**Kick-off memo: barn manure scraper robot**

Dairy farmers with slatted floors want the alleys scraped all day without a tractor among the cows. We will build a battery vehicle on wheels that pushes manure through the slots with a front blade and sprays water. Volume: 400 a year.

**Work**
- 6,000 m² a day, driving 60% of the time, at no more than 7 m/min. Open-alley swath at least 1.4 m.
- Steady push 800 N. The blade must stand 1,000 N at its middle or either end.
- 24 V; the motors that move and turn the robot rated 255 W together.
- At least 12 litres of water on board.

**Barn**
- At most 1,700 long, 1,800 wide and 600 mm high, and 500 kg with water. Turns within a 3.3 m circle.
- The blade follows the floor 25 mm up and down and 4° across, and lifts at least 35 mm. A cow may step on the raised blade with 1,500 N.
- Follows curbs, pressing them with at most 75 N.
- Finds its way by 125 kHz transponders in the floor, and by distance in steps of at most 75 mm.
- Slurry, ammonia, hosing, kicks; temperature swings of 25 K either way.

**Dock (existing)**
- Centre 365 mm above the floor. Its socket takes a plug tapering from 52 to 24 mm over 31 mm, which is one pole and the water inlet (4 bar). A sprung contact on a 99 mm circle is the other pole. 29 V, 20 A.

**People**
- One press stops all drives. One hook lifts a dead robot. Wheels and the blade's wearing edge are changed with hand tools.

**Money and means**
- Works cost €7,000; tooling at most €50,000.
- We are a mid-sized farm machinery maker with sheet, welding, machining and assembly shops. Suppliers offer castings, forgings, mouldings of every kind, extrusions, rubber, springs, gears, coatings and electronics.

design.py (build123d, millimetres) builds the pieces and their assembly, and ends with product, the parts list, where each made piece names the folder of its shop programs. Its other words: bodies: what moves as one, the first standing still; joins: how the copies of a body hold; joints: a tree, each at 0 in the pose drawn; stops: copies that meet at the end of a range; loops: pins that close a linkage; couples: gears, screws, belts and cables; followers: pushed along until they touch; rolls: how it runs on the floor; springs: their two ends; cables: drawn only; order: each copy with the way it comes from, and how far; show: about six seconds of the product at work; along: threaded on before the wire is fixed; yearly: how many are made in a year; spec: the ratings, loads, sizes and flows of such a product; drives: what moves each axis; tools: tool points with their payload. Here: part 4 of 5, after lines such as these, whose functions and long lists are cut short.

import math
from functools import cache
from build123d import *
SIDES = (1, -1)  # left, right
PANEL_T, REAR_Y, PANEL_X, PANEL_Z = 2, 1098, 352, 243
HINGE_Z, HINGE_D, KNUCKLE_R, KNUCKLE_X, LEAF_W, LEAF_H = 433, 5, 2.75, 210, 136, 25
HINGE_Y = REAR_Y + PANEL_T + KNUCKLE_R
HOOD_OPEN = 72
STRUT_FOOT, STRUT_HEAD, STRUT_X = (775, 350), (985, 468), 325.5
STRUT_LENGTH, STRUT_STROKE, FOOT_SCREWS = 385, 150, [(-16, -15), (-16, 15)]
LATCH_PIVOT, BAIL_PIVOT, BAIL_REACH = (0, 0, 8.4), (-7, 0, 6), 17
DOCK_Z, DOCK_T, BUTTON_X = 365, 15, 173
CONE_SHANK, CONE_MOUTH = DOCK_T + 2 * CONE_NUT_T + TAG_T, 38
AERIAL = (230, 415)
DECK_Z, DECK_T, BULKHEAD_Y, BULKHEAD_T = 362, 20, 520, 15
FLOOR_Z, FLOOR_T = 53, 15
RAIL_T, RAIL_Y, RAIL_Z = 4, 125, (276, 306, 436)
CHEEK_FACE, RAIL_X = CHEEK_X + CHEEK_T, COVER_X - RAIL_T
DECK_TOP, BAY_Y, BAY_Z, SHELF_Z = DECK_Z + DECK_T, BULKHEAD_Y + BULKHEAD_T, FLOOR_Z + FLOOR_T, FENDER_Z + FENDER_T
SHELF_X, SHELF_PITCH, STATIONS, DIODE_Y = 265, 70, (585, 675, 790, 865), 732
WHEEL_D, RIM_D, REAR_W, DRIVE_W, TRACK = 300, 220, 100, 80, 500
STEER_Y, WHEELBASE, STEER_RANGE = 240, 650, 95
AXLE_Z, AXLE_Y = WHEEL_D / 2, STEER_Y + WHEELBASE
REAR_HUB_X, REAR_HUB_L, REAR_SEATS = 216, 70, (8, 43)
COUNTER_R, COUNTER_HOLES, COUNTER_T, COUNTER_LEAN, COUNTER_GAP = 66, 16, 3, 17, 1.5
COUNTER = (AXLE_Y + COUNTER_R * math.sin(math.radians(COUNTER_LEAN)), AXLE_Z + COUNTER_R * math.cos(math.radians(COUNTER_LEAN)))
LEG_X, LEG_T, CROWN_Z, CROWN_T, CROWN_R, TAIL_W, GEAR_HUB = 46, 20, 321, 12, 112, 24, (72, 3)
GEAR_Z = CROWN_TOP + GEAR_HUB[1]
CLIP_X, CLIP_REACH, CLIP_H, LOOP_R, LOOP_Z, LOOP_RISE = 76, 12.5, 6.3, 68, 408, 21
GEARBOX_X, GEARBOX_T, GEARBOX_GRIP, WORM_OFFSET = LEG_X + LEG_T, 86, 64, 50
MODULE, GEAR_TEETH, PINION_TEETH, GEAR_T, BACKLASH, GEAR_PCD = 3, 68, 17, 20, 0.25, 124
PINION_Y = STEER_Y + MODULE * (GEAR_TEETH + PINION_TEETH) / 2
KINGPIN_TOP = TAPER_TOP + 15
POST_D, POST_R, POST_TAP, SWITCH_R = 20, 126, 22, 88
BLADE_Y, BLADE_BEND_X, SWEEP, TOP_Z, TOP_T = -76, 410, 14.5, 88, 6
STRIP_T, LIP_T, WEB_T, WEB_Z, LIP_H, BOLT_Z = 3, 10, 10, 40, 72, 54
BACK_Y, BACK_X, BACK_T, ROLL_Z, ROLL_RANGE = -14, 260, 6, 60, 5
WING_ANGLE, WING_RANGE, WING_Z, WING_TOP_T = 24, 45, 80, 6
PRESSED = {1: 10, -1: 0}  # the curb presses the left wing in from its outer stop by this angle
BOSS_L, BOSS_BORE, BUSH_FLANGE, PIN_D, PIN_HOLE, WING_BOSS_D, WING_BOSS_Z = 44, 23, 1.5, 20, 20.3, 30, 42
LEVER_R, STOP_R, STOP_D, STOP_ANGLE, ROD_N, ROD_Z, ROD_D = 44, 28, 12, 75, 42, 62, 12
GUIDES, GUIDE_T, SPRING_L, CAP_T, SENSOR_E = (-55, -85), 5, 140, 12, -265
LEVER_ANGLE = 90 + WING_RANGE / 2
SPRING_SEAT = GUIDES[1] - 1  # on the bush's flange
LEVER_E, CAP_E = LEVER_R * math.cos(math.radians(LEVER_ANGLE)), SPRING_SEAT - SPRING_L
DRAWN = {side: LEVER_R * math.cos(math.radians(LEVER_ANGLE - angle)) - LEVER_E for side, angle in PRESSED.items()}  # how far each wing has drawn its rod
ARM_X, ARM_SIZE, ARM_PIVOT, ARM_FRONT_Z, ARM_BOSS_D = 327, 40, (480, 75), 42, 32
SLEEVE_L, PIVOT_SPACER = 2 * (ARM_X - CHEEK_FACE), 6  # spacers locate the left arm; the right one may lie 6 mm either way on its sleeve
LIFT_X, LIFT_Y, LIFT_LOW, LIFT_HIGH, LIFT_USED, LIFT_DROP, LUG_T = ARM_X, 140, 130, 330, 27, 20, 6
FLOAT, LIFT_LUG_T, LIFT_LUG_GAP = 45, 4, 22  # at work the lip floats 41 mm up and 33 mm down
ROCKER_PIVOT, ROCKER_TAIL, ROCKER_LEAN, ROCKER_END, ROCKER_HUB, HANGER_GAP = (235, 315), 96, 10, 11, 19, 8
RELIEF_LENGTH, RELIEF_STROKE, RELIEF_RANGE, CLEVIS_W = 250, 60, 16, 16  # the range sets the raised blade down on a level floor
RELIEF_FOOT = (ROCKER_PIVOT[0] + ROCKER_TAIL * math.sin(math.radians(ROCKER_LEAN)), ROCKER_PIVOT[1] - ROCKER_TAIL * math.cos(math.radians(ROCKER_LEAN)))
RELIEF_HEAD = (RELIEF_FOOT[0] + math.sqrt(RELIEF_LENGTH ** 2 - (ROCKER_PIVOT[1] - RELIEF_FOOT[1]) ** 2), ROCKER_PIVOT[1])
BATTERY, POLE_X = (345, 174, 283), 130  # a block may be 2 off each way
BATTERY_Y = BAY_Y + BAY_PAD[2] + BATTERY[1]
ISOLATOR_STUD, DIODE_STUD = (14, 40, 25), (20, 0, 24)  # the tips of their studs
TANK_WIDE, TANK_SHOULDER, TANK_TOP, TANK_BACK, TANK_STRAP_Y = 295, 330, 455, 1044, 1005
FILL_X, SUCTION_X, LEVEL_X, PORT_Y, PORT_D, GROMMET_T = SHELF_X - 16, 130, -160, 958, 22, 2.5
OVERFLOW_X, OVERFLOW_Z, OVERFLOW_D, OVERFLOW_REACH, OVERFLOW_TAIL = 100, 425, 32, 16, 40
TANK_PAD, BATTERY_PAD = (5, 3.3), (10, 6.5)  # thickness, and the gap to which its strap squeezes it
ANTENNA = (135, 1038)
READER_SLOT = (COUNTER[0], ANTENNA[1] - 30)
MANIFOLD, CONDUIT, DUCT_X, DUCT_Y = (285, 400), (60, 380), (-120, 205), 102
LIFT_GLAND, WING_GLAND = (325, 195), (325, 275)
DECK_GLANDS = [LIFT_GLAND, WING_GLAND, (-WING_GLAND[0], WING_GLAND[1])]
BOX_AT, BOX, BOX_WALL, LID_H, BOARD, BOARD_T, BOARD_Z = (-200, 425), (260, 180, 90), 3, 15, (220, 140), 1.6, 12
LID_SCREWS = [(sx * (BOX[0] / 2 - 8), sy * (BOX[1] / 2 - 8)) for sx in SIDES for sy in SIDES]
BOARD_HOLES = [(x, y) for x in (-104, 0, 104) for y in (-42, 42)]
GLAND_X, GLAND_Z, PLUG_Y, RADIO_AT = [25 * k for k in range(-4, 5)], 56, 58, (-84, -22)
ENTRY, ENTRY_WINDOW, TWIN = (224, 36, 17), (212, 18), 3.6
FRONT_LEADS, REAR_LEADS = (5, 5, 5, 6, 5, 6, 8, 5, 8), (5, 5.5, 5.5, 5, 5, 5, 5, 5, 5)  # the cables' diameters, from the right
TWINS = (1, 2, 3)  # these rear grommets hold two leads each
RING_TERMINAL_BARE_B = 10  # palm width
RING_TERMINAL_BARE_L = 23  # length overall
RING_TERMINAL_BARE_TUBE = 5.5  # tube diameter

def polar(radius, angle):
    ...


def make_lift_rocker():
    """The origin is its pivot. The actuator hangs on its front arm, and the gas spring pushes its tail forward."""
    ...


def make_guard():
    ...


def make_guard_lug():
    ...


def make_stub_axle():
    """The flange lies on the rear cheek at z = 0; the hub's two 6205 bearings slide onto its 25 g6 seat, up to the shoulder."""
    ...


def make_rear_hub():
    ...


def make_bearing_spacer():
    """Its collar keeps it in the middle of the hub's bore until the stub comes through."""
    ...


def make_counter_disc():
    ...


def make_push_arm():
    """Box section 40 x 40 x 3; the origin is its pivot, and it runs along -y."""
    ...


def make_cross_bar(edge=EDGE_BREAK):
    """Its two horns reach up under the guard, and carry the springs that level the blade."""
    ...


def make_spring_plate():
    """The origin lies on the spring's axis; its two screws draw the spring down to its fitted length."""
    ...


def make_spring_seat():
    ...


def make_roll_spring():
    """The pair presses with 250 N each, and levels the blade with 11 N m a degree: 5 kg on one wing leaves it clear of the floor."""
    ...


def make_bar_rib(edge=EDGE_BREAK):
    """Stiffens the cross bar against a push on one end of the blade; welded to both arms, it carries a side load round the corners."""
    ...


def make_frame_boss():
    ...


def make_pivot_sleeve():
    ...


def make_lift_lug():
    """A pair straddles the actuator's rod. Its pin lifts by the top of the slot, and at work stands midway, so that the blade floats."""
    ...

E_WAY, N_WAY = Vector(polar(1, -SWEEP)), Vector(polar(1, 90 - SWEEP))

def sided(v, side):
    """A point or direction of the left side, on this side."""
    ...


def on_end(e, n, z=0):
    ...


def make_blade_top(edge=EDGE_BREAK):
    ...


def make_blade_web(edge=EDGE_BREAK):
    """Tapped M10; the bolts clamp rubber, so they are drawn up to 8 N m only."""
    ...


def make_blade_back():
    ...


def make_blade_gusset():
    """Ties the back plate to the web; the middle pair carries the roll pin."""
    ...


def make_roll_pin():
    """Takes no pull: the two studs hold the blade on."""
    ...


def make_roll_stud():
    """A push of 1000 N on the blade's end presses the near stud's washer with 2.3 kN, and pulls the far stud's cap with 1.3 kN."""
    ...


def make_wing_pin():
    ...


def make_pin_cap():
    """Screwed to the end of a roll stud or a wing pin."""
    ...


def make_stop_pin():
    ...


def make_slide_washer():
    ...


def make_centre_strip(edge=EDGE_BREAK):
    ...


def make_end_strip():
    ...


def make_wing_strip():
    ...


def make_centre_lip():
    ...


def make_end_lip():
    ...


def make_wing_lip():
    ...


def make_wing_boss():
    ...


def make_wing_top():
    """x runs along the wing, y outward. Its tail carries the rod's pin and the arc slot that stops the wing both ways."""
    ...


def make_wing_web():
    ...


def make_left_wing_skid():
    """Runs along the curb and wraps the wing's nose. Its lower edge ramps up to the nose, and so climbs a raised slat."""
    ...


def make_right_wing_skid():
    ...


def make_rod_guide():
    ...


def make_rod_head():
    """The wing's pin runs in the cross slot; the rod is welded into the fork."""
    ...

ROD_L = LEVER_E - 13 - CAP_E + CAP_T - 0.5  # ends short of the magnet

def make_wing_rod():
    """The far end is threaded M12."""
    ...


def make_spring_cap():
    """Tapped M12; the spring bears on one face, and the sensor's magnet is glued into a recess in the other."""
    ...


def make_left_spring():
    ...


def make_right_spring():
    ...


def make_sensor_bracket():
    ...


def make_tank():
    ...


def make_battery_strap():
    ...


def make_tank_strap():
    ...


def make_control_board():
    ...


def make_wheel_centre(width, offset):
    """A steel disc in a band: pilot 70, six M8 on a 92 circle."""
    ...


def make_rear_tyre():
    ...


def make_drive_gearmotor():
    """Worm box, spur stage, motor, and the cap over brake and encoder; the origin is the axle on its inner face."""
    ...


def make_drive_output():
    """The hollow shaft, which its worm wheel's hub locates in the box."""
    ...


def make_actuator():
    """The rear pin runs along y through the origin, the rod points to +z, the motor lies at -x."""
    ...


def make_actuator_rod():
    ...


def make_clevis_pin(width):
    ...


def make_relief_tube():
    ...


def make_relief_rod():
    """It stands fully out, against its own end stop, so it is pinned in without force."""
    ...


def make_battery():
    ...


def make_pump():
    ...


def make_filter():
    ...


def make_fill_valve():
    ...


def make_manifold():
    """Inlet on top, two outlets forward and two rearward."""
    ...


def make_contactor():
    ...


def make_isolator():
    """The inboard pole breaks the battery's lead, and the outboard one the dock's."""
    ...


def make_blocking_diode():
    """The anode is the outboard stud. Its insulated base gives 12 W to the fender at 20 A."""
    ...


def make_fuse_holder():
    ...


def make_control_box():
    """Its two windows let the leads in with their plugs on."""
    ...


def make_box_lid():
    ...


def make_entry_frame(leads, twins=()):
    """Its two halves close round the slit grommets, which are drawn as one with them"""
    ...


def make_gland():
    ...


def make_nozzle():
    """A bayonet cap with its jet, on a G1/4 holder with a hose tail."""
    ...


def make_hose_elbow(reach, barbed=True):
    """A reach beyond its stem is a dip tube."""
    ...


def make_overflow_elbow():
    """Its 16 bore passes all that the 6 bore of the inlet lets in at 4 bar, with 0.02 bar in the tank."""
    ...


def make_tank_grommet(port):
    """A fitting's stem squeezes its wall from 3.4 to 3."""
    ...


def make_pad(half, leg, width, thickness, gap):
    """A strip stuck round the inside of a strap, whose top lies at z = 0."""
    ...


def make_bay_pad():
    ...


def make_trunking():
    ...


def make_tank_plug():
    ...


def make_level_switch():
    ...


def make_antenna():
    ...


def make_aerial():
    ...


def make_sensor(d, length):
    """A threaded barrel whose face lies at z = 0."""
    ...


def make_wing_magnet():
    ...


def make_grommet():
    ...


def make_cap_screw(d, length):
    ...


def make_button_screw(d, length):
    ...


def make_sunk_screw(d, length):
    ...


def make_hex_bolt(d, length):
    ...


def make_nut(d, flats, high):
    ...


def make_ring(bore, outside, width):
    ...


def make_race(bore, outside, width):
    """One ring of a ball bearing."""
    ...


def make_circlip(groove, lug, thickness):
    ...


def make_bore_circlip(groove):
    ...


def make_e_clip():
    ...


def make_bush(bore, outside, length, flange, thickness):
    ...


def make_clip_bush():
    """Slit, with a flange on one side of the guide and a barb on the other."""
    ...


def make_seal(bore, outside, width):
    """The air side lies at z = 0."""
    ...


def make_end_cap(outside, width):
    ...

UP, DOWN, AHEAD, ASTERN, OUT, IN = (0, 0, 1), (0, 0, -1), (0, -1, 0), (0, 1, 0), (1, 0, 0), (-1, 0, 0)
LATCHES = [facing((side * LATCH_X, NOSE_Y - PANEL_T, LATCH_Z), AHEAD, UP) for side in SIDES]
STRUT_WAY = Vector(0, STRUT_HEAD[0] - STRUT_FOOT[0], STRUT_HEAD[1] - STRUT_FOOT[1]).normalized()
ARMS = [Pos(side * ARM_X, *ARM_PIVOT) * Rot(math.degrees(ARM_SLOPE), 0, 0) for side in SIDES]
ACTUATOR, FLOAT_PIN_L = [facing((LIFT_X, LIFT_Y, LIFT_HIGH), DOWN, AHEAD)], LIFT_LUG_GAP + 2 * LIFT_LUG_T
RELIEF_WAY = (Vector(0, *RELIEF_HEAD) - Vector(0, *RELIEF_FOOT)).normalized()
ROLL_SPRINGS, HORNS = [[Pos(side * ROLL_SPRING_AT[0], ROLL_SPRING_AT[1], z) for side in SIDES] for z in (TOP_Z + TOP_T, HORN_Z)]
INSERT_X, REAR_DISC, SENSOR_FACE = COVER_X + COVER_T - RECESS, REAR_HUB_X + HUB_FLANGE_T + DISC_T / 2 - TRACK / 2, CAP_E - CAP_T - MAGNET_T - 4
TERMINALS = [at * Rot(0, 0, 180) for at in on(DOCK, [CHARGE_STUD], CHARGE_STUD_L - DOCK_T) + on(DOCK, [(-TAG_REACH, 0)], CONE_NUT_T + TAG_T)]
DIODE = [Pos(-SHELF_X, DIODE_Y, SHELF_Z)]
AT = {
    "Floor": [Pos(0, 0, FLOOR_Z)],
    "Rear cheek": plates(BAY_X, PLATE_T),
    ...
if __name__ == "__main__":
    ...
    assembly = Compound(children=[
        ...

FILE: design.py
        *[at * make_drive_gearmotor() for at in AT["Drive gearmotor"]],  # Drive gearmotor
        *[at * make_drive_output() for at in AT["Drive output"]],  # Drive output
        *[at * make_cap_screw(8, 80) for at in AT["Gearbox screw"]],  # Gearbox screw
        *[at * make_stub_axle() for at in AT["Stub axle"]],  # Stub axle
        *[at * make_cap_screw(8, 20) for at in AT["Stub screw"]],  # Stub screw
        *[at * make_rear_hub() for at in AT["Rear hub"]],  # Rear hub
        *[at * make_seal(32, 47, 7) for at in AT["Hub seal"]],  # Hub seal
        *[at * make_race(25, 33.6, 15) for at in AT["Hub bearing inner"]],  # Hub bearing inner
        *[at * make_race(34.2, 52, 15) for at in AT["Hub bearing outer"]],  # Hub bearing outer
        *[at * make_bearing_spacer() for at in AT["Bearing spacer"]],  # Bearing spacer
        *[at * make_circlip(23.9, 4.4, 1.2) for at in AT["Stub circlip"]],  # Stub circlip
        *[at * make_bore_circlip(55) for at in AT["Hub circlip"]],  # Hub circlip
        *[at * make_end_cap(52, 7) for at in AT["Hub cap"]],  # Hub cap
        *[at * make_counter_disc() for at in AT["Counter disc"]],  # Counter disc
        *[at * make_button_screw(5, 10) for at in AT["Counter screw"]],  # Counter screw
        *[at * make_sensor(12, 50) for at in AT["Pulse counter"]],  # Pulse counter
        *[at * make_nut(12, 18, 6) for at in AT["Counter nut"]],  # Counter nut
        *[at * make_wheel_centre(REAR_W, REAR_DISC) for at in AT["Rear wheel centre"]],  # Rear wheel centre
        *[at * make_rear_tyre() for at in AT["Rear tyre"]],  # Rear tyre
        *[at * make_cap_screw(8, 20) for at in AT["Rear wheel screw"]],  # Rear wheel screw
        *[at * make_push_arm() for at in AT["Push arm"]],  # Push arm
        *[at * make_grommet() for at in AT["Grommet"]],  # Grommet
        *[at * make_cross_bar() for at in AT["Cross bar"]],  # Cross bar
        *[at * make_bar_rib() for at in AT["Bar rib"]],  # Bar rib
        *[at * make_frame_boss() for at in AT["Frame boss"]],  # Frame boss
        *[at * make_bush(PIN_D, BOSS_BORE, 16.5, 30, BUSH_FLANGE) for at in AT["Frame bush"]],  # Frame bush
        *[at * make_pivot_sleeve() for at in AT["Pivot sleeve"]],  # Pivot sleeve
        *[at * make_ring(20.1, 30, PIVOT_SPACER) for at in AT["Pivot spacer"]],  # Pivot spacer
        *[at * make_ring(13, 24, 2.5) for at in AT["Pivot washer"]],  # Pivot washer
        *[at * make_hex_bolt(12, 80) for at in AT["Pivot bolt"]],  # Pivot bolt
        *[at * make_lift_lug() for at in AT["Lift lug"]],  # Lift lug
        *[at * make_lift_rocker() for at in AT["Lift rocker"]],  # Lift rocker
        *[at * make_ring(8.08, 10, LUG_T) for at in AT["Lug bush"]],  # Lug bush
        *[at * make_relief_tube() for at in AT["Relief tube"]],  # Relief tube
        *[at * make_relief_rod() for at in AT["Relief rod"]],  # Relief rod
        *[at * make_actuator() for at in AT["Lift actuator"]],  # Lift actuator
        *[at * make_actuator_rod() for at in AT["Lift actuator rod"]],  # Lift actuator rod
        *[at * make_clevis_pin(20) for at in AT["Clevis pin"]],  # Clevis pin
        *[at * make_clevis_pin(FLOAT_PIN_L) for at in AT["Float pin"]],  # Float pin
        *[at * make_clevis_pin(CLEVIS_W) for at in AT["Relief pin"]],  # Relief pin
        *[at * make_e_clip() for at in AT["Clevis clip"]],  # Clevis clip
        *[at * make_blade_top() for at in AT["Blade top"]],  # Blade top
        *[at * make_blade_web() for at in AT["Blade web"]],  # Blade web
        *[at * make_blade_back() for at in AT["Blade back"]],  # Blade back
        *[at * make_blade_gusset() for at in AT["Blade gusset"]],  # Blade gusset
        *[at * make_roll_pin() for at in AT["Roll pin"]],  # Roll pin
        *[at * make_roll_stud() for at in AT["Roll stud"]],  # Roll stud
        *[at * make_slide_washer() for at in AT["Slide washer"]],  # Slide washer
        *[at * make_pin_cap() for at in AT["Pin cap"]],  # Pin cap
        *[at * make_sunk_screw(8, 20) for at in AT["Pin cap screw"]],  # Pin cap screw
        *[at * make_roll_spring() for at in AT["Roll spring"]],  # Roll spring
        *[at * make_spring_seat() for at in AT["Spring seat"]],  # Spring seat
        *[at * make_button_screw(6, 16) for at in AT["Seat screw"]],  # Seat screw
        *[at * make_spring_plate() for at in AT["Spring plate"]],  # Spring plate
        *[at * make_cap_screw(6, 30) for at in AT["Spring plate screw"]],  # Spring plate screw
        *[at * make_guard_lug() for at in AT["Guard lug"]],  # Guard lug
        *[at * make_guard() for at in AT["Guard"]],  # Guard
        *[at * make_button_screw(5, 10) for at in AT["Guard screw"]],  # Guard screw
        *[at * make_centre_lip() for at in AT["Centre lip"]],  # Centre lip
        *[at * make_centre_strip() for at in AT["Centre strip"]],  # Centre strip
        *[at * make_ring(10.5, 20, 2) for at in AT["Centre washer"]],  # Centre washer
        *[at * make_hex_bolt(10, 25) for at in AT["Centre bolt"]],  # Centre bolt
        *[at * make_end_lip() for at in AT["End lip"]],  # End lip
        *[at * make_end_strip() for at in AT["End strip"]],  # End strip
        *[at * make_ring(10.5, 20, 2) for at in AT["End washer"]],  # End washer
        *[at * make_hex_bolt(10, 25) for at in AT["End bolt"]],  # End bolt
        *[at * make_wing_pin() for at in AT["Wing pin"]],  # Wing pin
        *[at * make_stop_pin() for at in AT["Stop pin"]],  # Stop pin
        *[at * make_rod_guide() for at in AT["Rod guide"]],  # Rod guide
        *[at * make_clip_bush() for at in AT["Guide bush"]],  # Guide bush
        *[at * make_rod_head() for at in AT["Rod head"]],  # Rod head
        *[at * make_wing_rod() for at in AT["Wing rod"]],  # Wing rod
        *[at * make_left_spring() for at in AT["Left spring"]],  # Left spring
        *[at * make_right_spring() for at in AT["Right spring"]],  # Right spring
        *[at * make_spring_cap() for at in AT["Spring cap"]],  # Spring cap
        *[at * make_wing_magnet() for at in AT["Wing magnet"]],  # Wing magnet
        *[at * make_sensor_bracket() for at in AT["Sensor bracket"]],  # Sensor bracket
        *[at * make_sensor(30, 60) for at in AT["Wing sensor"]],  # Wing sensor
        *[at * make_nut(30, 36, 5) for at in AT["Sensor nut"]],  # Sensor nut
        *[at * make_wing_boss() for at in AT["Wing boss"]],  # Wing boss
        *[at * make_bush(PIN_D, BOSS_BORE, 16.5, 30, BUSH_FLANGE) for at in AT["Wing bush"]],  # Wing bush
        *[at * make_wing_top() for at in AT["Wing top"]],  # Wing top
        *[at * make_wing_web() for at in AT["Wing web"]],  # Wing web
        *[at * make_left_wing_skid() for at in AT["Left wing skid"]],  # Left wing skid
        *[at * make_right_wing_skid() for at in AT["Right wing skid"]],  # Right wing skid
        *[at * make_ring(6.2, 7.95, 24) for at in AT["Lever sleeve"]],  # Lever sleeve
        *[at * make_cap_screw(6, 30) for at in AT["Lever screw"]],  # Lever screw
        *[at * make_wing_lip() for at in AT["Wing lip"]],  # Wing lip
        *[at * make_wing_strip() for at in AT["Wing strip"]],  # Wing strip
        *[at * make_ring(10.5, 20, 2) for at in AT["Wing washer"]],  # Wing washer
        *[at * make_hex_bolt(10, 25) for at in AT["Wing bolt"]],  # Wing bolt
        *[at * make_tank() for at in AT["Tank"]],  # Tank
        *[at * make_tank_strap() for at in AT["Tank strap"]],  # Tank strap
        *[at * make_pad(TANK_WIDE, 80, 20, *TANK_PAD) for at in AT["Tank pad"]],  # Tank pad
        *[at * make_tank_grommet(PORT_D) for at in AT["Tank grommet"]],  # Tank grommet
        *[at * make_hose_elbow(15) for at in AT["Tank elbow"]],  # Tank elbow
        *[at * make_hose_elbow(TANK_TOP - BAY_Z - 12) for at in AT["Suction pipe"]],  # Suction pipe
        *[at * make_level_switch() for at in AT["Level switch"]],  # Level switch
        *[at * make_tank_plug() for at in AT["Tank plug"]],  # Tank plug
        *[at * make_tank_grommet(OVERFLOW_D) for at in AT["Overflow grommet"]],  # Overflow grommet
        *[at * make_overflow_elbow() for at in AT["Overflow elbow"]],  # Overflow elbow
        *[at * make_pump() for at in AT["Pump"]],  # Pump
        *[at * make_filter() for at in AT["Filter"]],  # Filter
        *[at * make_fill_valve() for at in AT["Fill valve"]],  # Fill valve
        *[at * make_manifold() for at in AT["Manifold"]],  # Manifold
        *[at * make_cap_screw(5, 16) for at in AT["Manifold screw"]],  # Manifold screw
        *[at * make_nozzle() for at in AT["Nozzle"]],  # Nozzle
        *[at * make_nut(13.16, 17, 5) for at in AT["Nozzle nut"]],  # Nozzle nut
        *[at * make_battery() for at in AT["Battery"]],  # Battery
        *[at * make_battery_strap() for at in AT["Battery strap"]],  # Battery strap
        *[at * make_pad(BATTERY[0] / 2, 25, 50, *BATTERY_PAD) for at in AT["Battery pad"]],  # Battery pad
        *[at * make_bay_pad() for at in AT["Bay pad"]],  # Bay pad
        *[at * make_cap_screw(6, 10) for at in AT["Strap screw"]],  # Strap screw
        *[at * make_contactor() for at in AT["Contactor"]],  # Contactor
        *[at * make_isolator() for at in AT["Isolator"]],  # Isolator
        *[at * make_fuse_holder() for at in AT["Fuse holder"]],  # Fuse holder
        *[at * make_blocking_diode() for at in AT["Blocking diode"]],  # Blocking diode
        *[at * make_cap_screw(5, 10) for at in AT["Shelf screw"]],  # Shelf screw
        *[at * make_antenna() for at in AT["Transponder antenna"]],  # Transponder antenna
        *[at * make_aerial() for at in AT["Radio aerial"]],  # Radio aerial
        *[at * make_nut(12, 18, 6) for at in AT["Aerial nut"]],  # Aerial nut
        *[at * make_control_box() for at in AT["Control box"]],  # Control box
        *[at * make_cap_screw(5, 12) for at in AT["Box screw"]],  # Box screw
        *[at * make_entry_frame(FRONT_LEADS) for at in AT["Front grommet frame"]],  # Front grommet frame
        *[at * make_entry_frame(REAR_LEADS, TWINS) for at in AT["Rear grommet frame"]],  # Rear grommet frame
        *[at * make_cap_screw(4, 25) for at in AT["Entry screw"]],  # Entry screw
        *[at * make_nut(4, 7, 3.2) for at in AT["Entry nut"]],  # Entry nut
        *[at * make_gland() for at in AT["Deck gland"]],  # Deck gland
        *[at * make_trunking() for at in AT["Trunking"]],  # Trunking
        *[at * make_control_board() for at in AT["Control board"]],  # Control board
        *[at * make_button_screw(3, 8) for at in AT["Board screw"]],  # Board screw
        *[at * make_box_lid() for at in AT["Box lid"]],  # Box lid
        *[at * make_cap_screw(4, 25) for at in AT["Lid screw"]],  # Lid screw
    ])


# Lists for the product
def every(*names):
    return [f"{name}-{k + 1}" for name in names for k in range(len(AT[name]))]


def half(side, *names):
    """The copies on this side."""
    return [copy for name in names for k, copy in enumerate(every(name)) if (k < len(AT[name]) / 2) == (side > 0)]


def joined(how, first, *others):
    """Shares the copies of one piece out among those of each other piece."""
    pairs = []
    for other in others:
        a, b = every(first), every(other)
        count = max(len(a), len(b))
        pairs += [[a[k * len(a) // count], b[k * len(b) // count], how] for k in range(count)]
    return pairs


def xyz(v):
    return [round(c, 4) for c in Vector(v)]


def put(way, travel, *copies):
    return {"put": [copy for name in copies for copy in (every(name) if name in AT else [name])], "from": xyz(way), "travel": travel}


def both(way, travel, *names):
    """One step for the left side and its like for the right."""
    return [put(sided(way, side), travel, *half(side, *names)) for side in SIDES]


def led(copies, *moves):
    return {"put": copies, "path": [xyz(move) for move in moves]}


def group(name, first, *steps):
    return {"group": name, "steps": [{"put": first if isinstance(first, list) else [first]}, *steps]}


def hinge(name, base, at, axis, moves=None, **words):
    return {"name": name, "type": "hinge", "on": base, "moves": moves or name, "at": xyz(at), "axis": xyz(axis), **words}


def slide(name, base, at, axis, travel, **words):
    return {**hinge(name, base, at, axis, range=travel, **words), "type": "slide"}


def wing_range(side):
    return [-PRESSED[side], WING_RANGE - PRESSED[side]]


def lead(d, finish, *points):
    """A cable or hose through corners that are rounded to three diameters; a body's name holds for the points after it."""
    body, spots, through = "frame", [], []
    for point in points:
        if isinstance(point, str):
            body = point
        else:
            spots.append((body, Vector(point)))
    for k, (body, here) in enumerate(spots):
        before = (here - spots[k - 1][1] if k else spots[1][1] - here).normalized()
        after = (spots[k + 1][1] - here).normalized() if k + 1 < len(spots) else before
        reach = 3.1 * d * math.tan(math.radians(before.get_angle(after)) / 2)
        ends = [(here - before * reach, before), (here + after * reach, after)] if reach > 0.5 else [(here, before)]
        through += [[body, xyz(spot), xyz(way)] for spot, way in ends]
    return {"d": d, "finish": finish, "through": through}


def from_box(end, k, y, aside=0):
    """From the board's plug out through its grommet, as far as this y."""
    x, z = BOX_AT[0] + GLAND_X[k] + aside, DECK_TOP + GLAND_Z
    return (x, BOX_AT[1] + end * PLUG_Y, DECK_TOP + BOARD_Z + 16), (x, BOX_AT[1] + end * PLUG_Y, z), (x, y, z)


def across_deck(k, y, x):
    """From a front grommet through the trunking to the left side."""
    start = BOX_AT[0] + GLAND_X[k]
    return *from_box(-1, k, 290), (start, 170, LANE_Z), (start, y, LANE_Z), (x, y, LANE_Z), (x, 170, LANE_Z)


def past_batteries(k):
    """From a rear grommet along the right edge of the bay, so that the batteries lift out."""
    x, z = 7 * k - 236, DECK_TOP + GLAND_Z
    return *from_box(1, k, 555), (x, 550 + 6 * k, z), (x, 830, z)


def behind_batteries(k, x):
    """On across the gap in front of the tank, over the overflow, as far as this x."""
    lane, z = past_batteries(k), 396 + 8 * k
    return *lane, (lane[-1][0], GAP_Y, z), (x, GAP_Y, z)


def drive_cable():
    def turns(body, *angles):
        return [[body, xyz(Vector(*polar(LOOP_R, a), LOOP_Z + LOOP_RISE * (a - 180) / 360) + Vector(0, STEER_Y)), xyz(polar(1, a + 90))] for a in angles]

    top, under, box = KINGPIN_TOP + 27, CROWN_Z - CLIP_H, (GEARBOX_X + GEARBOX_T / 2, AXLE_Z + WORM_OFFSET + 47)
    feed = lead(8, CABLE, *from_box(-1, 8, 300), (-LOOP_R - 8, STEER_Y + 28, LOOP_Z + 6))
    down = lead(8, CABLE, "fork", *[(x, STEER_Y + y, z) for x, y, z in (
        (-24, LOOP_R, top - 14), (-56, LOOP_R - 14, top - 8), (-56, 0, top), (0, 0, top), (0, 0, under), (box[0], 0, under), (box[0], 0, box[1]), (box[0], 104, box[1]))])
    return {**feed, "through": feed["through"] + turns("frame", *range(180, 451, 45)) + turns("fork", *range(630, 811, 45)) + down["through"]}


def down_the_arm(side):
    """From the deck's gland down the cheek and through the push arm, and by a loop that lets the blade roll, to the wing's sensor."""
    arm, socket = ARMS[0], on_end(SENSOR_FACE - 60, ROD_N, ROD_Z)
    inside = [(arm * Pos(*spot)).position for spot in ((0, -CONDUIT[0], 70), (0, -CONDUIT[0], 0), (0, -CONDUIT[1], 0), (42, -CONDUIT[1], 0))]
    route = [(*WING_GLAND, DECK_Z - 2), *[(CHEEK_FACE + 10, WING_GLAND[1], z) for z in (DECK_Z - 20, 190)], (ARM_X, 380, 190), "push frame", *inside, "blade", socket - E_WAY * 42, socket]
    return [point if isinstance(point, str) else sided(point, side) for point in route]


def made(name, material="stainless steel 304", finish="stainless steel", **words):
    return {name: {"folder": name.lower().replace(" ", "_"), "material": material, "finish": finish, **words}}


def bought(name, title, material, finish, grams=None, *threads, **words):
    return {name: {"bought": title, "material": material, "finish": finish, **({"grams": grams} if grams else {}), **({"threads": list(threads)} if threads else {}), **words}}


def thread(male, d, pitch, start, end, at=(0, 0)):
    return {"male": male, "d": d, "pitch": pitch, "from": [*at, start], "to": [*at, end]}


STAINLESS, BEARING_STEEL, RUBBER, BLACK, BLUE = ("stainless steel 304", "stainless steel"), ("bearing steel 100Cr6", "steel"), ("rubber NBR", "black rubber"), ("PA6", "black plastic"), "#1c7ad8 plastic"
LEFT_RIGHT, LANE_Z, POLE_Z, GAP_Y = tuple(zip(SIDES, ("left", "right"))), DECK_TOP + 25, BAY_Z + BATTERY[2] + 18, COUNTER[0]
PORT_Z, INLET_Y = TANK_TOP + GROMMET_T + 12, REAR_Y + PANEL_T + DOCK_T - CONE_SHANK - 12  # the axes of the elbows' tails
PLUS_END, MINUS_END = [(terminal * Pos(RING_TERMINAL_BARE_L - RING_TERMINAL_BARE_B / 2, 0, RING_TERMINAL_BARE_TUBE / 2)).position for terminal in TERMINALS]
CHASSIS = ("Floor", "Rear cheek", "Bulkhead", "Tank stop", "Front cheek", "Nose", "Deck", "Fender", "Left rail", "Right rail", "Nozzle bracket", "Lift hanger", "Gear skirt")
FRONT_POLES, REAR_POLES, STUD_Z = BATTERY_Y - BATTERY[1] / 2, BATTERY_Y + BATTERY[1] / 2, SHELF_Z + 72
LOAD_STUD, BATTERY_STUD, DOCK_STUD, CHARGER_STUD = [(AT["Isolator"][0] * Pos(sx * ISOLATOR_STUD[0], sy * ISOLATOR_STUD[1], ISOLATOR_STUD[2])).position for sx in SIDES for sy in (-1, 1)]
CATHODE, ANODE = [(DIODE[0] * Pos(sided(DIODE_STUD, side))).position for side in SIDES]
CABLE, PLUS, HOSE, STRUT = "black rubber", "red plastic", "#d8dde0 plastic", "gas spring with eyes 8/18, stroke 150, length 385, 300 N"
LATCH, TAPER = "toggle latch 75 x 25, wire bail, stainless, 750 N", "taper roller bearing 30210, 50 x 90 x 21.75"
DRIVE_MOTOR = "worm gear motor 24 V 165 W 3000 rpm, 500:1, hollow shaft 25, with spring brake and encoder, IP66"
STEER_MOTOR, RAM = "worm gear motor 24 V 90 W 3000 rpm, 200:1, with encoder, IP66", "electric linear actuator 24 V, 1500 N, 6 mm/s, stroke 50, with set end switches, IP66"
RELIEF = "stainless gas spring with clevises 10/23, stroke 60, length 250, 1100 N rising to 1430 N"
DRIVE_WHEEL, REAR_WHEEL = "solid rubber drive wheel 300 x 80, treaded, 400 kg", "solid rubber wheel 300 x 100, grooved, 400 kg"

# Screws in tapped holes, and the spring caps on their rods, go in with medium threadlocker.
STANDARD = {
    "ISO7380 M3x8": ["Board screw"], "ISO7380 M4x10": ["Latch screw"], "ISO7380 M5x10": ["Guard screw", "Counter screw", "Insulator screw", "Dock screw", "Tunnel screw"], "ISO7380 M5x16": ["Sill screw"],
    "ISO7380 M6x10": ["Front screw"], "ISO7380 M6x12": ["Foot screw"], "ISO7380 M6x16": ["Sill fixing", "Panel screw", "Seat screw"], "ISO7380 M6x20": ["Slide screw"], "ISO10642 M8x20": ["Pin cap screw"], "ISO10642 M8x35": ["Gear screw"],
    "ISO4762 M4x25": ["Lid screw", "Entry screw"], "ISO4762 M5x10": ["Shelf screw", "Clip screw", "Pinion guard screw"], "ISO4762 M5x12": ["Box screw"], "ISO4762 M5x16": ["Manifold screw"],
    "ISO4762 M6x10": ["Strap screw", "Terminal screw"], "ISO4762 M6x16": ["Cover screw"], "ISO4762 M6x30": ["Lever screw", "Spring plate screw"], "ISO4762 M6x35": ["Corner screw"],
    "ISO4762 M8x20": ["Drive wheel screw", "Stub screw", "Rear wheel screw"], "ISO4762 M8x25": ["Housing screw", "Steering motor screw", "Axle housing screw"], "ISO4762 M8x80": ["Gearbox screw"],
    "ISO4762 M10x25": ["Bay screw"], "ISO4762 M10x35": ["Post screw"], "ISO4017 M10x25": ["Centre bolt", "End bolt", "Wing bolt"], "ISO4017 M12x35": ["Axle bolt"], "ISO4017 M12x80": ["Pivot bolt"],
    "ISO7089 M10": ["Centre washer", "End washer", "Wing washer"], "ISO7089 M12": ["Pivot washer"], "DIN6799 6": ["Clevis clip"],
    "ISO4032 M4": ["Entry nut"], "ISO4032 M6": ["Strut nut"], "ISO7040 M6": ["Corner locknut"], "ISO4035 M12x1": ["Switch nut", "Counter nut", "Aerial nut"], "ISO4035 M16x1": ["Button nut"], "ISO4035 M24x1.5": ["Cone nut"],
    "BEARING 6205": ["Hub bearing inner", "Hub bearing outer"],
}
BOUGHT = {
    **{name: {"bought": size, "finish": "stainless steel"} for size, names in STANDARD.items() for name in names},
    **{name: bought(name, "blind rivet nut M6, reduced head, sheet 3-5.5, stainless", *STAINLESS, None, thread(False, 6, 1, -14, -6))[name] for name in ("Cover nut", "Sill nut", "Panel nut")},
    **bought("Corner nut", "blind rivet nut M5, reduced head, sheet 3-5.5, stainless", *STAINLESS, None, thread(False, 5, 0.8, -12, -6)),
    **bought("Insert rivet", "blind rivet 4 x 10, stainless", *STAINLESS, set=True),
    **bought("Leaf rivet", "blind rivet 4 x 12, stainless", *STAINLESS, set=True),
    **bought("Latch base", LATCH, *STAINLESS, 9), **bought("Latch lever", LATCH, *STAINLESS, 12), **bought("Latch bail", LATCH, *STAINLESS, 6),
    **bought("Hinge ring", "push-on retaining clip 5 x 9, stainless", *STAINLESS), **bought("Grommet", "slit rubber grommet for hole 16, wall 3, bore 6", *RUBBER),
    **bought("Hood buffer", "self-adhesive rubber buffer 20 x 12", *RUBBER), **bought("Bay pad", "self-adhesive solid EPDM strip 40 x 6", "rubber EPDM", "black rubber"),
    **bought("Battery pad", "self-adhesive EPDM sponge strip 50 x 10", "foam", "black foam"), **bought("Tank pad", "self-adhesive EPDM sponge strip 20 x 5", "foam", "black foam"),
    **bought("Strut tube", STRUT, "mild steel S235", "black paint", 133), **bought("Strut rod", STRUT, "steel C45", "chrome", 95),
    **bought("Strut head screw", "shoulder screw ISO 7379 8 x 16, M6", *STAINLESS, None, thread(True, 6, 1, -11, 0)),
    **bought("Strut foot screw", "shoulder screw ISO 7379 8 x 16, M6", *STAINLESS, None, thread(True, 6, 1, -11, 0)),
    **bought("Strut spacer", "spacer sleeve 8.2 x 14 x 5, nylon", "PA6", "white plastic"),
    **bought("Lever sleeve", "spacer sleeve 6.2 x 8 x 24, stainless", *STAINLESS), **bought("Corner spacer", "spacer sleeve 6.4 x 16 x 8, stainless", *STAINLESS),
    **bought("Pivot spacer", "spacer ring 20 x 30 x 6, stainless", *STAINLESS),
    **bought("Terminal", "bare ring terminal 6 mm2, M6", "copper, tinned", "tin", 2.1), **bought("Terminal washer", "spring lock washer M6, DIN 7980, 6.1 x 9.9 x 1.6, stainless", *STAINLESS),
    **bought("Grease nipple", "grease nipple M6, DIN 71412 A, straight, stainless", *STAINLESS, 3, thread(True, 6, 1, -5.5, 0)),
    **bought("Kingpin grommet", "slit rubber cable grommet for bore 26, cable 8", *RUBBER), **bought("Inlet strainer", "thimble strainer 19.4 x 33, EPDM rim and cage, stainless mesh 80", "rubber EPDM", "black rubber", 3),
    **bought("Kingpin cup", TAPER, *BEARING_STEEL, 190), **bought("Kingpin cone", TAPER, *BEARING_STEEL, 350),
    **bought("Kingpin seal", "shaft seal 60 x 90 x 8, double lip, NBR", *RUBBER, 50),
    **bought("Kingpin shield", "shim ring 50 x 89 x 1", *STAINLESS),
    **bought("Kingpin nut", "self-locking slotted round nut KM10, M50 x 1.5", "steel C45", "steel", 140, thread(False, 50, 1.5, 0, 11)),
    **bought("Steering gearmotor", STEER_MOTOR, "aluminium A380", "dark grey paint", 4600), **bought("Steering output", STEER_MOTOR, "steel C45", "steel", 500),
    **bought("Pinion key", "parallel key DIN 6885 A 6 x 6 x 20", "steel C45", "steel"), **bought("Axle key", "parallel key DIN 6885 A 8 x 7 x 63", "steel C45", "steel"),
    **{name: {"bought": f"{title}, stainless", "material": "stainless spring steel 301", "finish": "stainless steel"} for title, name in (
        ("shaft circlip DIN 471 18 x 1.2, groove 17 x 1.3", "Pinion circlip"), ("shaft circlip DIN 471 25 x 1.2, groove 23.9 x 1.3", "Stub circlip"),
        ("bore circlip DIN 472 52 x 2, groove 55 x 2.15", "Hub circlip"), ("bore circlip DIN 472 62 x 2, groove 65 x 2.15", "Axle circlip"))},
    **bought("Drive wheel centre", DRIVE_WHEEL, "cast iron", "dark grey paint", 5800), **bought("Drive tyre", DRIVE_WHEEL, "rubber NR", "black rubber", 2900),
    **bought("Rear wheel centre", REAR_WHEEL, "cast iron", "dark grey paint", 6700), **bought("Rear tyre", REAR_WHEEL, "rubber NR", "black rubber", 3700),
    **bought("Axle bearing inner", "ball bearing 6206-2RS, 30 x 62 x 16", *BEARING_STEEL, 70), **bought("Axle bearing outer", "ball bearing 6206-2RS, 30 x 62 x 16", *BEARING_STEEL, 130),
    **bought("Axle seal", "shaft seal 35 x 52 x 7, double lip, NBR", *RUBBER, 16), **bought("Hub seal", "shaft seal 32 x 47 x 7, double lip, NBR", *RUBBER, 12),
    **bought("Hub cap", "sealing end cap 52 x 7, NBR", *RUBBER, 20),
    **bought("Drive gearmotor", DRIVE_MOTOR, "aluminium A380", "dark grey paint", 10900), **bought("Drive output", DRIVE_MOTOR, "steel C45", "steel", 600),
    **bought("Frame bush", "flanged polymer bush 20 x 23 x 16.5", "acetal (POM)", "dark grey plastic"), **bought("Wing bush", "flanged polymer bush 20 x 23 x 16.5", "acetal (POM)", "dark grey plastic"),
    **bought("Guide bush", "polymer clip bearing 12 x 14, slit, for sheet 5", "acetal (POM)", "dark grey plastic", flexible=True), **bought("Lug bush", "wrapped bronze sleeve bush 8 x 10 x 6", "phosphor bronze", "bronze"),
    **bought("Lift actuator", RAM, "aluminium A380", "aluminium", 720), **bought("Lift actuator rod", RAM, *STAINLESS, 220),
    **{name: bought(name, f"grooved clevis pin 8 x {length}, hardened stainless", "stainless steel 420", "stainless steel")[name] for name, length in (("Clevis pin", 24), ("Float pin", FLOAT_PIN_L + 4), ("Relief pin", CLEVIS_W + 4))},
    **bought("Relief tube", RELIEF, *STAINLESS, 230), **bought("Relief rod", RELIEF, *STAINLESS, 130),
    **bought("Centre switch", "inductive proximity switch M12 x 1, 24 V PNP, 4 mm", *STAINLESS, 30, thread(True, 12, 1, 0, 46)),
    **bought("Pulse counter", "inductive proximity switch M12 x 1, 24 V PNP, 4 mm", *STAINLESS, 30, thread(True, 12, 1, 0, 46)),
    **bought("Wing sensor", "analogue magnetic distance sensor M30 x 1.5, 24 V, 0 to 10 V over 40 mm, IP68", *STAINLESS, 150, thread(True, 30, 1.5, 0, 56)),
    **bought("Wing magnet", "ferrite disc magnet 30 x 6, magnetised along", "ferrite magnet", "dark grey", 21),
    **bought("Sensor nut", "panel nut M30 x 1.5", *STAINLESS, None, thread(False, 30, 1.5, 0, 5)),
    **bought("Button", "latching push switch 16 mm, lit blue, 24 V 3 A, IP67", "stainless steel 304", "#3f8cff plastic", 18, thread(True, 16, 1, -15, 0)),
    **bought("Hose elbow", "hose elbow M16 x 1.5, tail 10", *BLACK, 9, thread(True, 16, 1.5, -10, 0)),
    **bought("Tank grommet", "push-in tank grommet for hole 22, wall 5, stem 16, EPDM", "rubber EPDM", "black rubber"), **bought("Tank elbow", "hose elbow, barbed stem 16, tail 10", *BLACK, 9),
    **bought("Suction pipe", "hose elbow with dip tube, barbed stem 16, tail 10", *BLACK, 30), **bought("Tank plug", "tank plug, barbed stem 16, head 38", *BLACK, 9),
    **bought("Overflow grommet", "push-in tank grommet for hole 32, wall 5, stem 26, EPDM", "rubber EPDM", "black rubber"), **bought("Overflow elbow", "hose elbow, barbed stem 26, tail 20", *BLACK, 24),
    **bought("Level switch", "float switch, barbed stem 16, reed, 24 V", "PP", "white plastic", 20),
    **bought("Pump", "diaphragm pump 24 V 40 W, 4 l/min, 4 bar", "PP", "black plastic", 850), **bought("Filter", "line strainer, 50 mesh, tails 10", "PP", "grey plastic", 110),
    **bought("Fill valve", "solenoid valve 24 V 6 W, normally closed, tails 10", "PA6", "grey plastic", 170), **bought("Manifold", "hose manifold, one tail 10 to four tails 8", *BLACK, 40),
    **bought("Nozzle", "flat-fan nozzle 0.75 l/min at 3 bar, with bayonet cap and check valve, G1/4", "PP", BLUE, 14, thread(True, 13.16, 1.337, -12, 0)),
    **bought("Nozzle nut", "lock nut G1/4", *BLACK, None, thread(False, 13.16, 1.337, 0, 5)),
    **bought("Battery", "sealed lead-acid battery 12 V 120 Ah, 345 x 174 x 283", "ABS", "grey plastic", 40000),
    **bought("Contactor", "sealed contactor, coil 24 V 4 W, 50 A", *BLACK, 300), **bought("Isolator", "double-pole battery isolator switch 48 V, 2 x 100 A", "PA6", "red plastic", 260),
    **bought("Fuse holder", "bolt-down fuse 30 A in its holder", *BLACK, 60), **bought("Blocking diode", "Schottky blocking diode module 100 V 60 A, insulated base", *BLACK, 80),
    **bought("Transponder antenna", "transponder reader 125 kHz, 24 V, RS-485, M12 stud", "PA6", BLUE, 90, thread(True, 12, 1.75, -14, 0)),
    **bought("Radio aerial", "stub aerial 2.4 GHz, M12 x 1", *BLACK, 20, thread(True, 12, 1, -12, RAIL_T)),
    **bought("Control box", "die-cast enclosure 260 x 180 x 90, IP67, with its cut-outs", "aluminium A380", "light grey paint", 1100,
             *[thread(False, 4, 0.7, BOX[2] - LID_H - 14, BOX[2] - LID_H, at) for at in LID_SCREWS], *[thread(False, 3, 0.5, BOARD_Z - 8, BOARD_Z, at) for at in BOARD_HOLES]),
    **bought("Box lid", "lid for enclosure 260 x 180, with gasket", "aluminium A380", "light grey paint", 480),
    **{name: bought(name, "split cable entry frame 224 x 36 x 17 with gasket and nine slit cable grommets, IP66", *BLACK, 130)[name] for name in ("Front grommet frame", "Rear grommet frame")},
    **bought("Deck gland", "split cable gland M20 x 1.5 with an insert for cables of 4 to 7 mm, IP67", "PA6", "grey plastic", 12, thread(True, 20, 1.5, -9, 0)),
    **bought("Trunking", "self-adhesive cable trunking 60 x 40 with lid, 325 long", "PVC", "grey plastic"), **bought("Cable clip", "P-clip 8 mm, band 12 wide, rubber-lined stainless, M5", *STAINLESS, 6),
}
MADE = {
    **{name: made(name)[name] for name in AT if name not in BOUGHT},
    **{name: made(name, "mild steel S235", "zinc steel")[name] for name in CHASSIS},
    **made("Left cover", "HDPE", BLUE), **made("Right cover", "HDPE", BLUE), **made("Tank", "HDPE", "black plastic"), **made("Guard", "HDPE", "#2c3538 plastic"),
    **made("Centre lip", *RUBBER), **made("End lip", *RUBBER), **made("Wing lip", *RUBBER),
    **made("Dock insulator", "acetal (POM)", "white plastic"), **made("Slide washer", "acetal (POM)", "white plastic"), **made("Control board", "FR4", "green"),
    **made("Steering gear", "steel C45", "zinc steel"), **made("Steering pinion", "steel C45", "zinc steel"), **made("Drive axle", "stainless steel 420"),
    **made("Wing rod", threads=[thread(True, ROD_D, 1.75, ROD_L - 20, ROD_L)]), **made("Spring cap", threads=[thread(False, ROD_D, 1.75, 0, CAP_T)]),
}

product = {
    "name": "Barn manure scraper robot",
    "yearly": 400,
    "pieces": {name: BOUGHT.get(name) or MADE[name] for name in AT},
    "bodies": {
        "frame": ["Floor-1"],
        "fork": every("Fork crown", "Fork leg", "Cable tunnel", "Tunnel screw", "Cable clip", "Clip screw", "Kingpin", "Kingpin grommet", "Steering gear", "Gear screw", "Kingpin cone", "Kingpin shield", "Kingpin nut",
                      "Axle housing", "Axle housing screw", "Axle seal", "Axle bearing outer", "Outer spacer", "Axle circlip", "Drive gearmotor", "Gearbox screw"),
        "steering pinion": every("Steering output", "Steering pinion", "Pinion key", "Pinion circlip"),
        "drive wheel": every("Drive axle", "Drive hub", "Axle washer", "Axle bolt", "Drive wheel centre", "Drive tyre", "Drive wheel screw", "Axle key", "Seal sleeve", "Axle bearing inner", "Axle spacer", "Drive output"),
        "push frame": every("Push arm", "Cross bar", "Bar rib", "Frame boss", "Frame bush", "Lift lug", "Grommet", "Spring plate", "Spring plate screw") + every("Spring seat")[2:] + every("Seat screw")[2:],
        "lift ram": ["Lift actuator rod-1", "Float pin-1", "Clevis clip-3"],
        "actuator": ["Lift actuator-1", "Clevis pin-1", "Clevis clip-1"],
        "rocker": every("Lift rocker", "Lug bush"),
        "relief rod": ["Relief rod-1", "Relief pin-1", "Clevis clip-4"],
        "relief tube": ["Relief tube-1", "Relief pin-2", "Clevis clip-5"],
        "blade": every("Blade top", "Blade web", "Blade back", "Blade gusset", "Roll pin", "Roll stud", "Slide washer", "Pin cap", "Pin cap screw", "Roll spring", "Guard lug", "Guard", "Guard screw", "Centre lip", "Centre strip",
                       "Centre bolt", "End lip", "End strip", "End bolt", "Wing pin", "Stop pin", "Rod guide", "Guide bush", "Left spring", "Right spring", "Sensor bracket", "Centre washer", "End washer", "Wing sensor",
                       "Sensor nut") + every("Spring seat")[:2] + every("Seat screw")[:2],
        "hood": every("Hood", "Hood rib", "Catch bar", "Hinge bar", "Hood catch", "Hinge leaf", "Leaf rivet", "Strut head screw", "Strut nut") + every("Strut spacer")[::2],
        **{f"{word} wing": half(side, "Wing boss", "Wing bush", "Wing top", "Wing web", "Lever sleeve", "Lever screw", "Wing lip", "Wing strip", "Wing washer", "Wing bolt") + every(f"{word.title()} wing skid")
           for side, word in LEFT_RIGHT},
        **{f"{word} {body}": half(side, *names) for side, word in LEFT_RIGHT for body, *names in (
            ("rear wheel", "Rear hub", "Hub seal", "Hub bearing outer", "Hub circlip", "Hub cap", "Counter disc", "Counter screw", "Rear wheel centre", "Rear tyre", "Rear wheel screw"),
            ("rod", "Rod head", "Wing rod", "Spring cap", "Wing magnet"), ("latch", "Latch lever"), ("bail", "Latch bail"), ("strut", "Strut rod"), ("strut tube", "Strut tube"))},
    },
    "joins": [
        *joined("weld", "Rear cheek", "Floor", "Bulkhead", "Fender"), *joined("weld", "Floor", "Bulkhead", "Tank stop"), *joined("weld", "Front cheek", "Bulkhead", "Nose", "Deck"),
        *joined("weld", "Deck", "Nose", "Bulkhead", "Left rail", "Right rail", "Lift hanger", "Gear skirt"), *joined("weld", "Fender", "Bulkhead"), *joined("weld", "Bulkhead", "Left rail", "Right rail"),
        *[[a, b, "weld"] for k, word in enumerate(("Left", "Right"), 1) for a, b in ((f"{word} rail-1", f"Fender-{k}"), (f"Nozzle bracket-{k}", "Nose-1"), (f"Nozzle bracket-{k + 2}", f"{word} rail-1"), (f"{word} wing skid-1", f"Wing top-{k}"))],
        *[[nut, f"{word.title()} {piece}-1", "crimp"] for side, word in LEFT_RIGHT for piece, *nuts in (("cover", "Cover nut", "Sill nut"), ("rail", "Panel nut"), ("sill", "Corner nut")) for nut in half(side, *nuts)],
        *joined("weld", "Rear panel", "Panel beam"), *joined("weld", "Dock plate", "Charging stud"), *joined("press", "Inlet strainer", "Dock cone"),
        *joined("glue", "Trunking", "Deck"), *joined("glue", "Bay pad", "Bulkhead"), *joined("glue", "Battery pad", "Battery strap"), *joined("glue", "Tank pad", "Tank strap"),
        *joined("snap", "Tank", "Tank grommet", "Overflow grommet"), *joined("press", "Overflow elbow", "Overflow grommet"),
        *[[fitting, grommet, "press"] for fitting, grommet in zip(every("Tank elbow", "Suction pipe", "Level switch", "Tank plug"), every("Tank grommet"))],
        *joined("weld", "Hood", "Hood rib", "Hood catch", "Catch bar", "Hinge bar"), *joined("weld", "Hood rib", "Catch bar", "Hinge bar"), *joined("clamp", "Hinge ring", "Hinge rod"), *joined("glue", "Hood buffer", "Deck"),
        *joined("weld", "Fork crown", "Fork leg", "Kingpin"), *joined("press", "Kingpin housing", "Kingpin cup", "Kingpin seal"), *joined("press", "Kingpin grommet", "Kingpin"),
        *joined("press", "Axle housing", "Axle seal"), *joined("press", "Drive axle", "Axle bearing inner"),
        *joined("press", "Rear hub", "Hub seal", "Hub bearing outer", "Hub cap"),
        *joined("snap", "Pinion circlip", "Steering output"), *joined("snap", "Axle circlip", "Axle housing"), *joined("snap", "Stub circlip", "Stub axle"), *joined("snap", "Hub circlip", "Rear hub"),
        *[[clip, pin, "snap"] for clip, pin in zip(every("Clevis clip"), every("Clevis pin", "Float pin", "Relief pin"))],
        *joined("weld", "Cross bar", "Push arm", "Bar rib"), *joined("weld", "Bar rib", "Push arm"), *[[f"Frame boss-{k}", other, "weld"] for k, other in enumerate(every("Push arm", "Cross bar"), 1)], *[[lug, "Push arm-1", "weld"] for lug in every("Lift lug")],
        *joined("press", "Frame bush", "Frame boss"), *joined("press", "Lug bush", "Lift rocker"), *joined("snap", "Grommet", "Push arm"),
        *joined("weld", "Blade top", "Blade web", "Blade back", "Blade gusset", "Guard lug", "Wing pin", "Stop pin", "Rod guide", "Sensor bracket"), *joined("weld", "Blade gusset", "Blade web", "Blade back"),
        *joined("weld", "Blade back", "Roll pin", "Roll stud"), *[["Roll pin-1", gusset, "weld"] for gusset in every("Blade gusset")[:2]], *joined("snap", "Guide bush", "Rod guide"), *joined("weld", "Wing rod", "Rod head"), *joined("glue", "Wing magnet", "Spring cap"),
        *joined("weld", "Wing top", "Wing boss", "Wing web"), *joined("press", "Wing bush", "Wing boss"),
    ],
    "joints": [
        hinge("steering", "frame", (0, STEER_Y, GEAR_Z), UP, "fork", range=[-STEER_RANGE, STEER_RANGE]),
        hinge("steering pinion", "frame", (0, PINION_Y, GEAR_Z), UP),
        hinge("drive wheel", "fork", (0, STEER_Y, AXLE_Z), OUT),
        hinge("blade lift", "frame", (0, *ARM_PIVOT), IN, "push frame"),
        {**slide("float", "push frame", (LIFT_X, LIFT_Y, LIFT_LOW), UP, [-FLOAT, 0], moves="lift ram", after={"lift ram": -LIFT_DROP}), "type": "turn-slide", "about": xyz(OUT)},
        slide("lift ram", "lift ram", (LIFT_X, LIFT_Y, LIFT_LOW), DOWN, [-LIFT_DROP, LIFT_USED], moves="actuator"),  # at work it stands fully out, so that the blade follows the floor down as well as up
        hinge("lift relief", "frame", (LIFT_X, *ROCKER_PIVOT), OUT, "rocker", range=[0, RELIEF_RANGE], after={"lift ram": LIFT_USED}, holds_by="load"),  # its gas spring holds it up until a load pushes the blade to the floor
        hinge("relief tube", "frame", (LIFT_X, *RELIEF_HEAD), OUT),
        slide("relief rod", "relief tube", (LIFT_X, *RELIEF_FOOT), RELIEF_WAY, [0, RELIEF_STROKE]),
        hinge("blade roll", "push frame", (0, BACK_Y, ROLL_Z), ASTERN, "blade", range=[-ROLL_RANGE, ROLL_RANGE], after={"lift ram": LIFT_USED}, holds_by="load"),  # its springs level it; on an uneven floor the lowered blade rolls too
        hinge("hood", "frame", (0, HINGE_Y, HINGE_Z), IN, range=[0, HOOD_OPEN], after={f"{word} {part}": angle for _, word in LEFT_RIGHT for part, angle in (("latch", 130), ("bail", 150))}, holds_by="hand"),  # the gas springs hold it open, and their stroke ends its travel
        *[joint for (side, word), latch in zip(LEFT_RIGHT, LATCHES) for joint in (
            hinge(f"{word} rear wheel", "frame", (side * TRACK / 2, AXLE_Y, AXLE_Z), OUT),
            hinge(f"{word} wing", "blade", sided(on_end(0, 0, WING_Z), side), (0, 0, -side), range=wing_range(side), holds_by="load"),  # the curb presses it in, and its spring brings it back
            slide(f"{word} rod", "blade", sided(on_end(GUIDES[0], ROD_N, ROD_Z), side), sided(E_WAY, side), [-DRAWN[side], -2 * LEVER_E - DRAWN[side]]),
            hinge(f"{word} latch", "frame", (latch * Pos(LATCH_PIVOT)).position, IN, range=[0, 130], holds_by="hand"),  # shut, it lies past centre against the buffers' push
            hinge(f"{word} bail", f"{word} latch", (latch * Pos(BAIL_PIVOT)).position, OUT, range=[0, 160]),
            hinge(f"{word} strut", "frame", (side * STRUT_X, *STRUT_FOOT), OUT),
            slide(f"{word} strut tube", f"{word} strut", (side * STRUT_X, *STRUT_HEAD), STRUT_WAY, [-5, STRUT_STROKE - 6]))],
    ],
    "stops": [
        {"joint": "hood", "at": 0, "between": ["Hood rib-1", "Hood buffer-1"]},
        *[{"joint": "blade roll", "at": at, "between": ["Roll stud-1", "Cross bar-1"]} for at in (-ROLL_RANGE, ROLL_RANGE)],
        *[{"joint": f"{word} wing", "at": at, "between": half(side, "Wing top", "Stop pin")} for side, word in LEFT_RIGHT for at in wing_range(side)],
    ],
    "loops": [
        {"between": ["rocker", "actuator"], "at": [LIFT_X, LIFT_Y, LIFT_HIGH], "axis": xyz(OUT)},
        {"between": ["rocker", "relief rod"], "at": xyz((LIFT_X, *RELIEF_FOOT)), "axis": xyz(OUT)},
        *[{"between": [f"{word} rod", f"{word} wing"], "type": "slot", "at": xyz(sided(on_end(*polar(LEVER_R, LEVER_ANGLE - PRESSED[side]), ROD_Z), side)), "axis": xyz(UP), "along": xyz(sided(N_WAY, side))} for side, word in LEFT_RIGHT],
        *[{"between": ["hood", f"{word} strut tube"], "at": [side * STRUT_X, *STRUT_HEAD], "axis": xyz(OUT)} for side, word in LEFT_RIGHT],
    ],
    "couples": [{"follows": "steering pinion", "drive": "steering", "ratio": -GEAR_TEETH / PINION_TEETH, "between": ["Steering pinion-1", "Steering gear-1"]}],
    "followers": [{"joint": "float.slide", "between": ["Float pin-1", "Lift lug-1"], "toward": 1},
                  *[{"joint": f"{word} bail", "between": half(side, "Latch bail", "Hood catch") + ["Front plate-1"], "toward": -1} for side, word in LEFT_RIGHT]],
    "springs": [{"copy": f"{word.title()} spring-1", "from": [f"{word} rod", xyz(sided(on_end(CAP_E + DRAWN[side], ROD_N, ROD_Z), side))], "to": ["blade", xyz(sided(on_end(SPRING_SEAT, ROD_N, ROD_Z), side))]} for side, word in LEFT_RIGHT]
    + [{"copy": copy, "from": ["blade", xyz(foot.position)], "to": ["push frame", xyz(head.position)]} for copy, foot, head in zip(every("Roll spring"), ROLL_SPRINGS, HORNS)],
    "drives": [
        {"joint": "drive wheel", "by": ["Drive gearmotor-1", "Drive output-1"], "rated": 145, "peak": 260, "speed": 35, "brake": True},  # 0.53 N m x 500 x 55%: 5.5 m/min and 970 N
        {"joint": "steering", "by": ["Steering gearmotor-1", "Steering output-1"], "rated": 110, "peak": 200, "speed": 22},  # 0.29 N m x 200 x 4 x 48%
        {"joint": "lift ram", "by": ["Lift actuator-1", "Lift actuator rod-1"], "rated": 1500, "peak": 1500, "speed": 6},
    ],
    "tools": [{"on": "Centre strip-1", "at": [0, BLADE_Y, BOLT_Z], "payload_kg": 31}],  # the slurry in front of the blade, which is pushed and not carried
    "rolls": {"along": xyz(AHEAD), "wheels": [["drive wheel", "Drive tyre-1"], ["left rear wheel", "Rear tyre-1"], ["right rear wheel", "Rear tyre-2"]], "driven_by": "drive wheel"},
    # Rails: 24 V, 31 A peak from the two batteries through the 30 A fuse and the isolator's first pole to J1. J1 and J2 are XT60 plugs (30 A, 60 A peak) on 6 mm2 wires.
    #   24 V auxiliary rail, 2 A: through F1 and the switch Q6, which opens under 21 V; or from the dock through F2, so that a flat robot wakes and charges. It feeds 5 V, 1 A and 3.3 V, 0.5 A.
    #   24 V motor rail, 29 A peak: J1 through the main contactor across J2, precharged from the button's line. The button on J5 and the switch Q5 lie in its coil's circuit (J4); either cuts all three drives.
    #   Charging, 29 V, 20 A: dock plate, the isolator's second pole, charge contactor, blocking diode, the load side of the first pole; the cone returns to the battery's minus.
    #   The lead from J4 carries that contactor's coil (switch Q4), and a third core from its dock stud to F2. The diode keeps the batteries off this stud and the plate, so the core sees the charger only.
    #   With the isolator off, neither the batteries nor the dock feed anything.
    # Drive motor, 9 A, 16 A peak: 15 A fuse F3, bridge U5/U6; its brake: 1 A fuse F7, switch Q1; its encoder: timer inputs; all by one cable from J18 through the kingpin.
    # Steering motor, 5 A, 9 A peak: 7.5 A fuse F4, bridge U7/U8; its encoder: timer inputs; one cable from J16. Lift actuator, 1.5 A: 3 A fuse F6, bridge U9, J13.
    # Pump, 1.7 A: 3 A fuse F5, switch Q2, J15. Fill valve, 0.25 A: switch Q3, J14. Level switch: input, J6. Centre switch: input, J17.
    # Wing sensors: analogue inputs, J11 and J12. Pulse counters: inputs, J7 and J10. Transponder readers: RS-485, J8 and J9, each with a TVS array. Aerial: the radio module's socket.
    # Water: the cone fills the tank through its strainer and the valve until the level switch shuts it. The overflow is also the vent, and ends well above the floor's drain. The pump sprays in pulses, 3 l/min at 3 bar.
    # Cable ties, terminal boots and the ear clamps on the hose tails are left out
    "cables": [
        drive_cable(),
        lead(5, CABLE, *from_box(-1, 7, STEER_Y - SWITCH_R), (0, STEER_Y - SWITCH_R, DECK_TOP + GLAND_Z), (0, STEER_Y - SWITCH_R, GEAR_Z + GEAR_T + 52)),
        lead(8, CABLE, *across_deck(6, 122, 234), (234, PINION_Y + 55, DECK_TOP + 42), (204, PINION_Y + 55, DECK_TOP + 42)),
        lead(6, CABLE, *across_deck(5, 112, 246), (246, 300, 440), (SHELF_X, STATIONS[0] + 10, 440), (SHELF_X, STATIONS[0] + 10, SHELF_Z + 57)),
        lead(5, CABLE, *across_deck(4, 102, 256), (256, 300, 449), (228, 560, 449), (228, STATIONS[3] + 30, 440), (228, STATIONS[3] + 30, SHELF_Z + 20), (SHELF_X - 14, STATIONS[3] + 30, SHELF_Z + 20)),
        lead(6, CABLE, *across_deck(3, 93, 270), (270, LIFT_GLAND[1], 445), (*LIFT_GLAND, 445), (*LIFT_GLAND, DECK_Z - 2), (311, 200, DECK_Z - 16), (311, 226, 280), (311, 226, 165),
             "actuator", *[(LIFT_X, LIFT_Y + 36, z) for z in (165, LIFT_HIGH - 124)]),  # past the rocker, and by a drip loop into the motor's end
        lead(5, CABLE, *across_deck(2, 84, 282), (282, WING_GLAND[1], 424), (*WING_GLAND, 424), *down_the_arm(1)),
        lead(5, CABLE, *from_box(-1, 1, WING_GLAND[1]), (*DECK_GLANDS[2], DECK_TOP + GLAND_Z), *down_the_arm(-1)),
        lead(5, CABLE, *[(BOX_AT[0] + RADIO_AT[0], BOX_AT[1] + RADIO_AT[1], DECK_TOP + z) for z in (BOARD_Z + 5, GLAND_Z)], *from_box(-1, 0, 300)[1:], (-300, *AERIAL), (12 - RAIL_X, *AERIAL)),
        lead(5, CABLE, *from_box(1, 0, 640), (-308, 800, 420), (-308, 1053, 420), (120, 1053, 420), (BUTTON_X, 1053, DOCK_Z), (BUTTON_X, REAR_Y - 26, DOCK_Z)),
        *[lead(5.5, PLUS, *from_box(1, 1, 546, s * TWIN), (15 * s - SHELF_X, STATIONS[0], STUD_Z + 24), (15 * s - SHELF_X, STATIONS[0], STUD_Z)) for s in SIDES],
        lead(5.5, PLUS, *from_box(1, 2, 616, TWIN), LOAD_STUD - Vector(0, 19), LOAD_STUD),
        lead(5.5, CABLE, *from_box(1, 2, 546, -TWIN), (-254, 590, 456), (-POLE_X, FRONT_POLES, 456), (-POLE_X, FRONT_POLES, POLE_Z)),
        lead(5, CABLE, *from_box(1, 3, 552, -TWIN), (-222, STATIONS[0], SHELF_Z + 90), (-222, STATIONS[0], SHELF_Z + 36), (26 - SHELF_X, STATIONS[0], SHELF_Z + 36)),
        lead(5, CABLE, *from_box(1, 3, 800, TWIN), (-SHELF_X, STATIONS[3], DECK_TOP + GLAND_Z), (-SHELF_X, STATIONS[3], SHELF_Z + 56)),
        lead(5, CABLE, *past_batteries(4), (-208, 900, PORT_Z + 16), (LEVEL_X, PORT_Y, PORT_Z + 16), (LEVEL_X, PORT_Y, PORT_Z - 4)),
        *[lead(5, CABLE, *behind_batteries(k, side * 142), (side * 142, *COUNTER), (side * (REAR_HUB_X - COUNTER_T - COUNTER_GAP - 50), *COUNTER)) for side, k in ((1, 8), (-1, 5))],
        *[lead(5, CABLE, *behind_batteries(k, side * 130),
               *[(side * x, y, FLOOR_Z + z) for x, y, z in ((130, GAP_Y, 8), (ANTENNA[0], READER_SLOT[1] - 10, 8), (ANTENNA[0], READER_SLOT[1] + 3, -3), (ANTENNA[0], ANTENNA[1] - 19, -3))]) for side, k in ((1, 7), (-1, 6))],
        lead(6, PLUS, (POLE_X, FRONT_POLES, POLE_Z), (POLE_X, FRONT_POLES, POLE_Z + 26), (POLE_X, REAR_POLES, POLE_Z + 26), (POLE_X, REAR_POLES, POLE_Z)),
        lead(6, PLUS, (-POLE_X, REAR_POLES, POLE_Z), (-POLE_X, REAR_POLES, POLE_Z + 26), (-SHELF_X, STATIONS[2] + 22, POLE_Z + 26), (-SHELF_X, STATIONS[2] + 22, SHELF_Z + 36)),
        lead(6, PLUS, (-SHELF_X, STATIONS[2] - 34, BATTERY_STUD.Z), (-SHELF_X, DIODE_Y + 6, BATTERY_STUD.Z), BATTERY_STUD + Vector(0, 8), BATTERY_STUD),
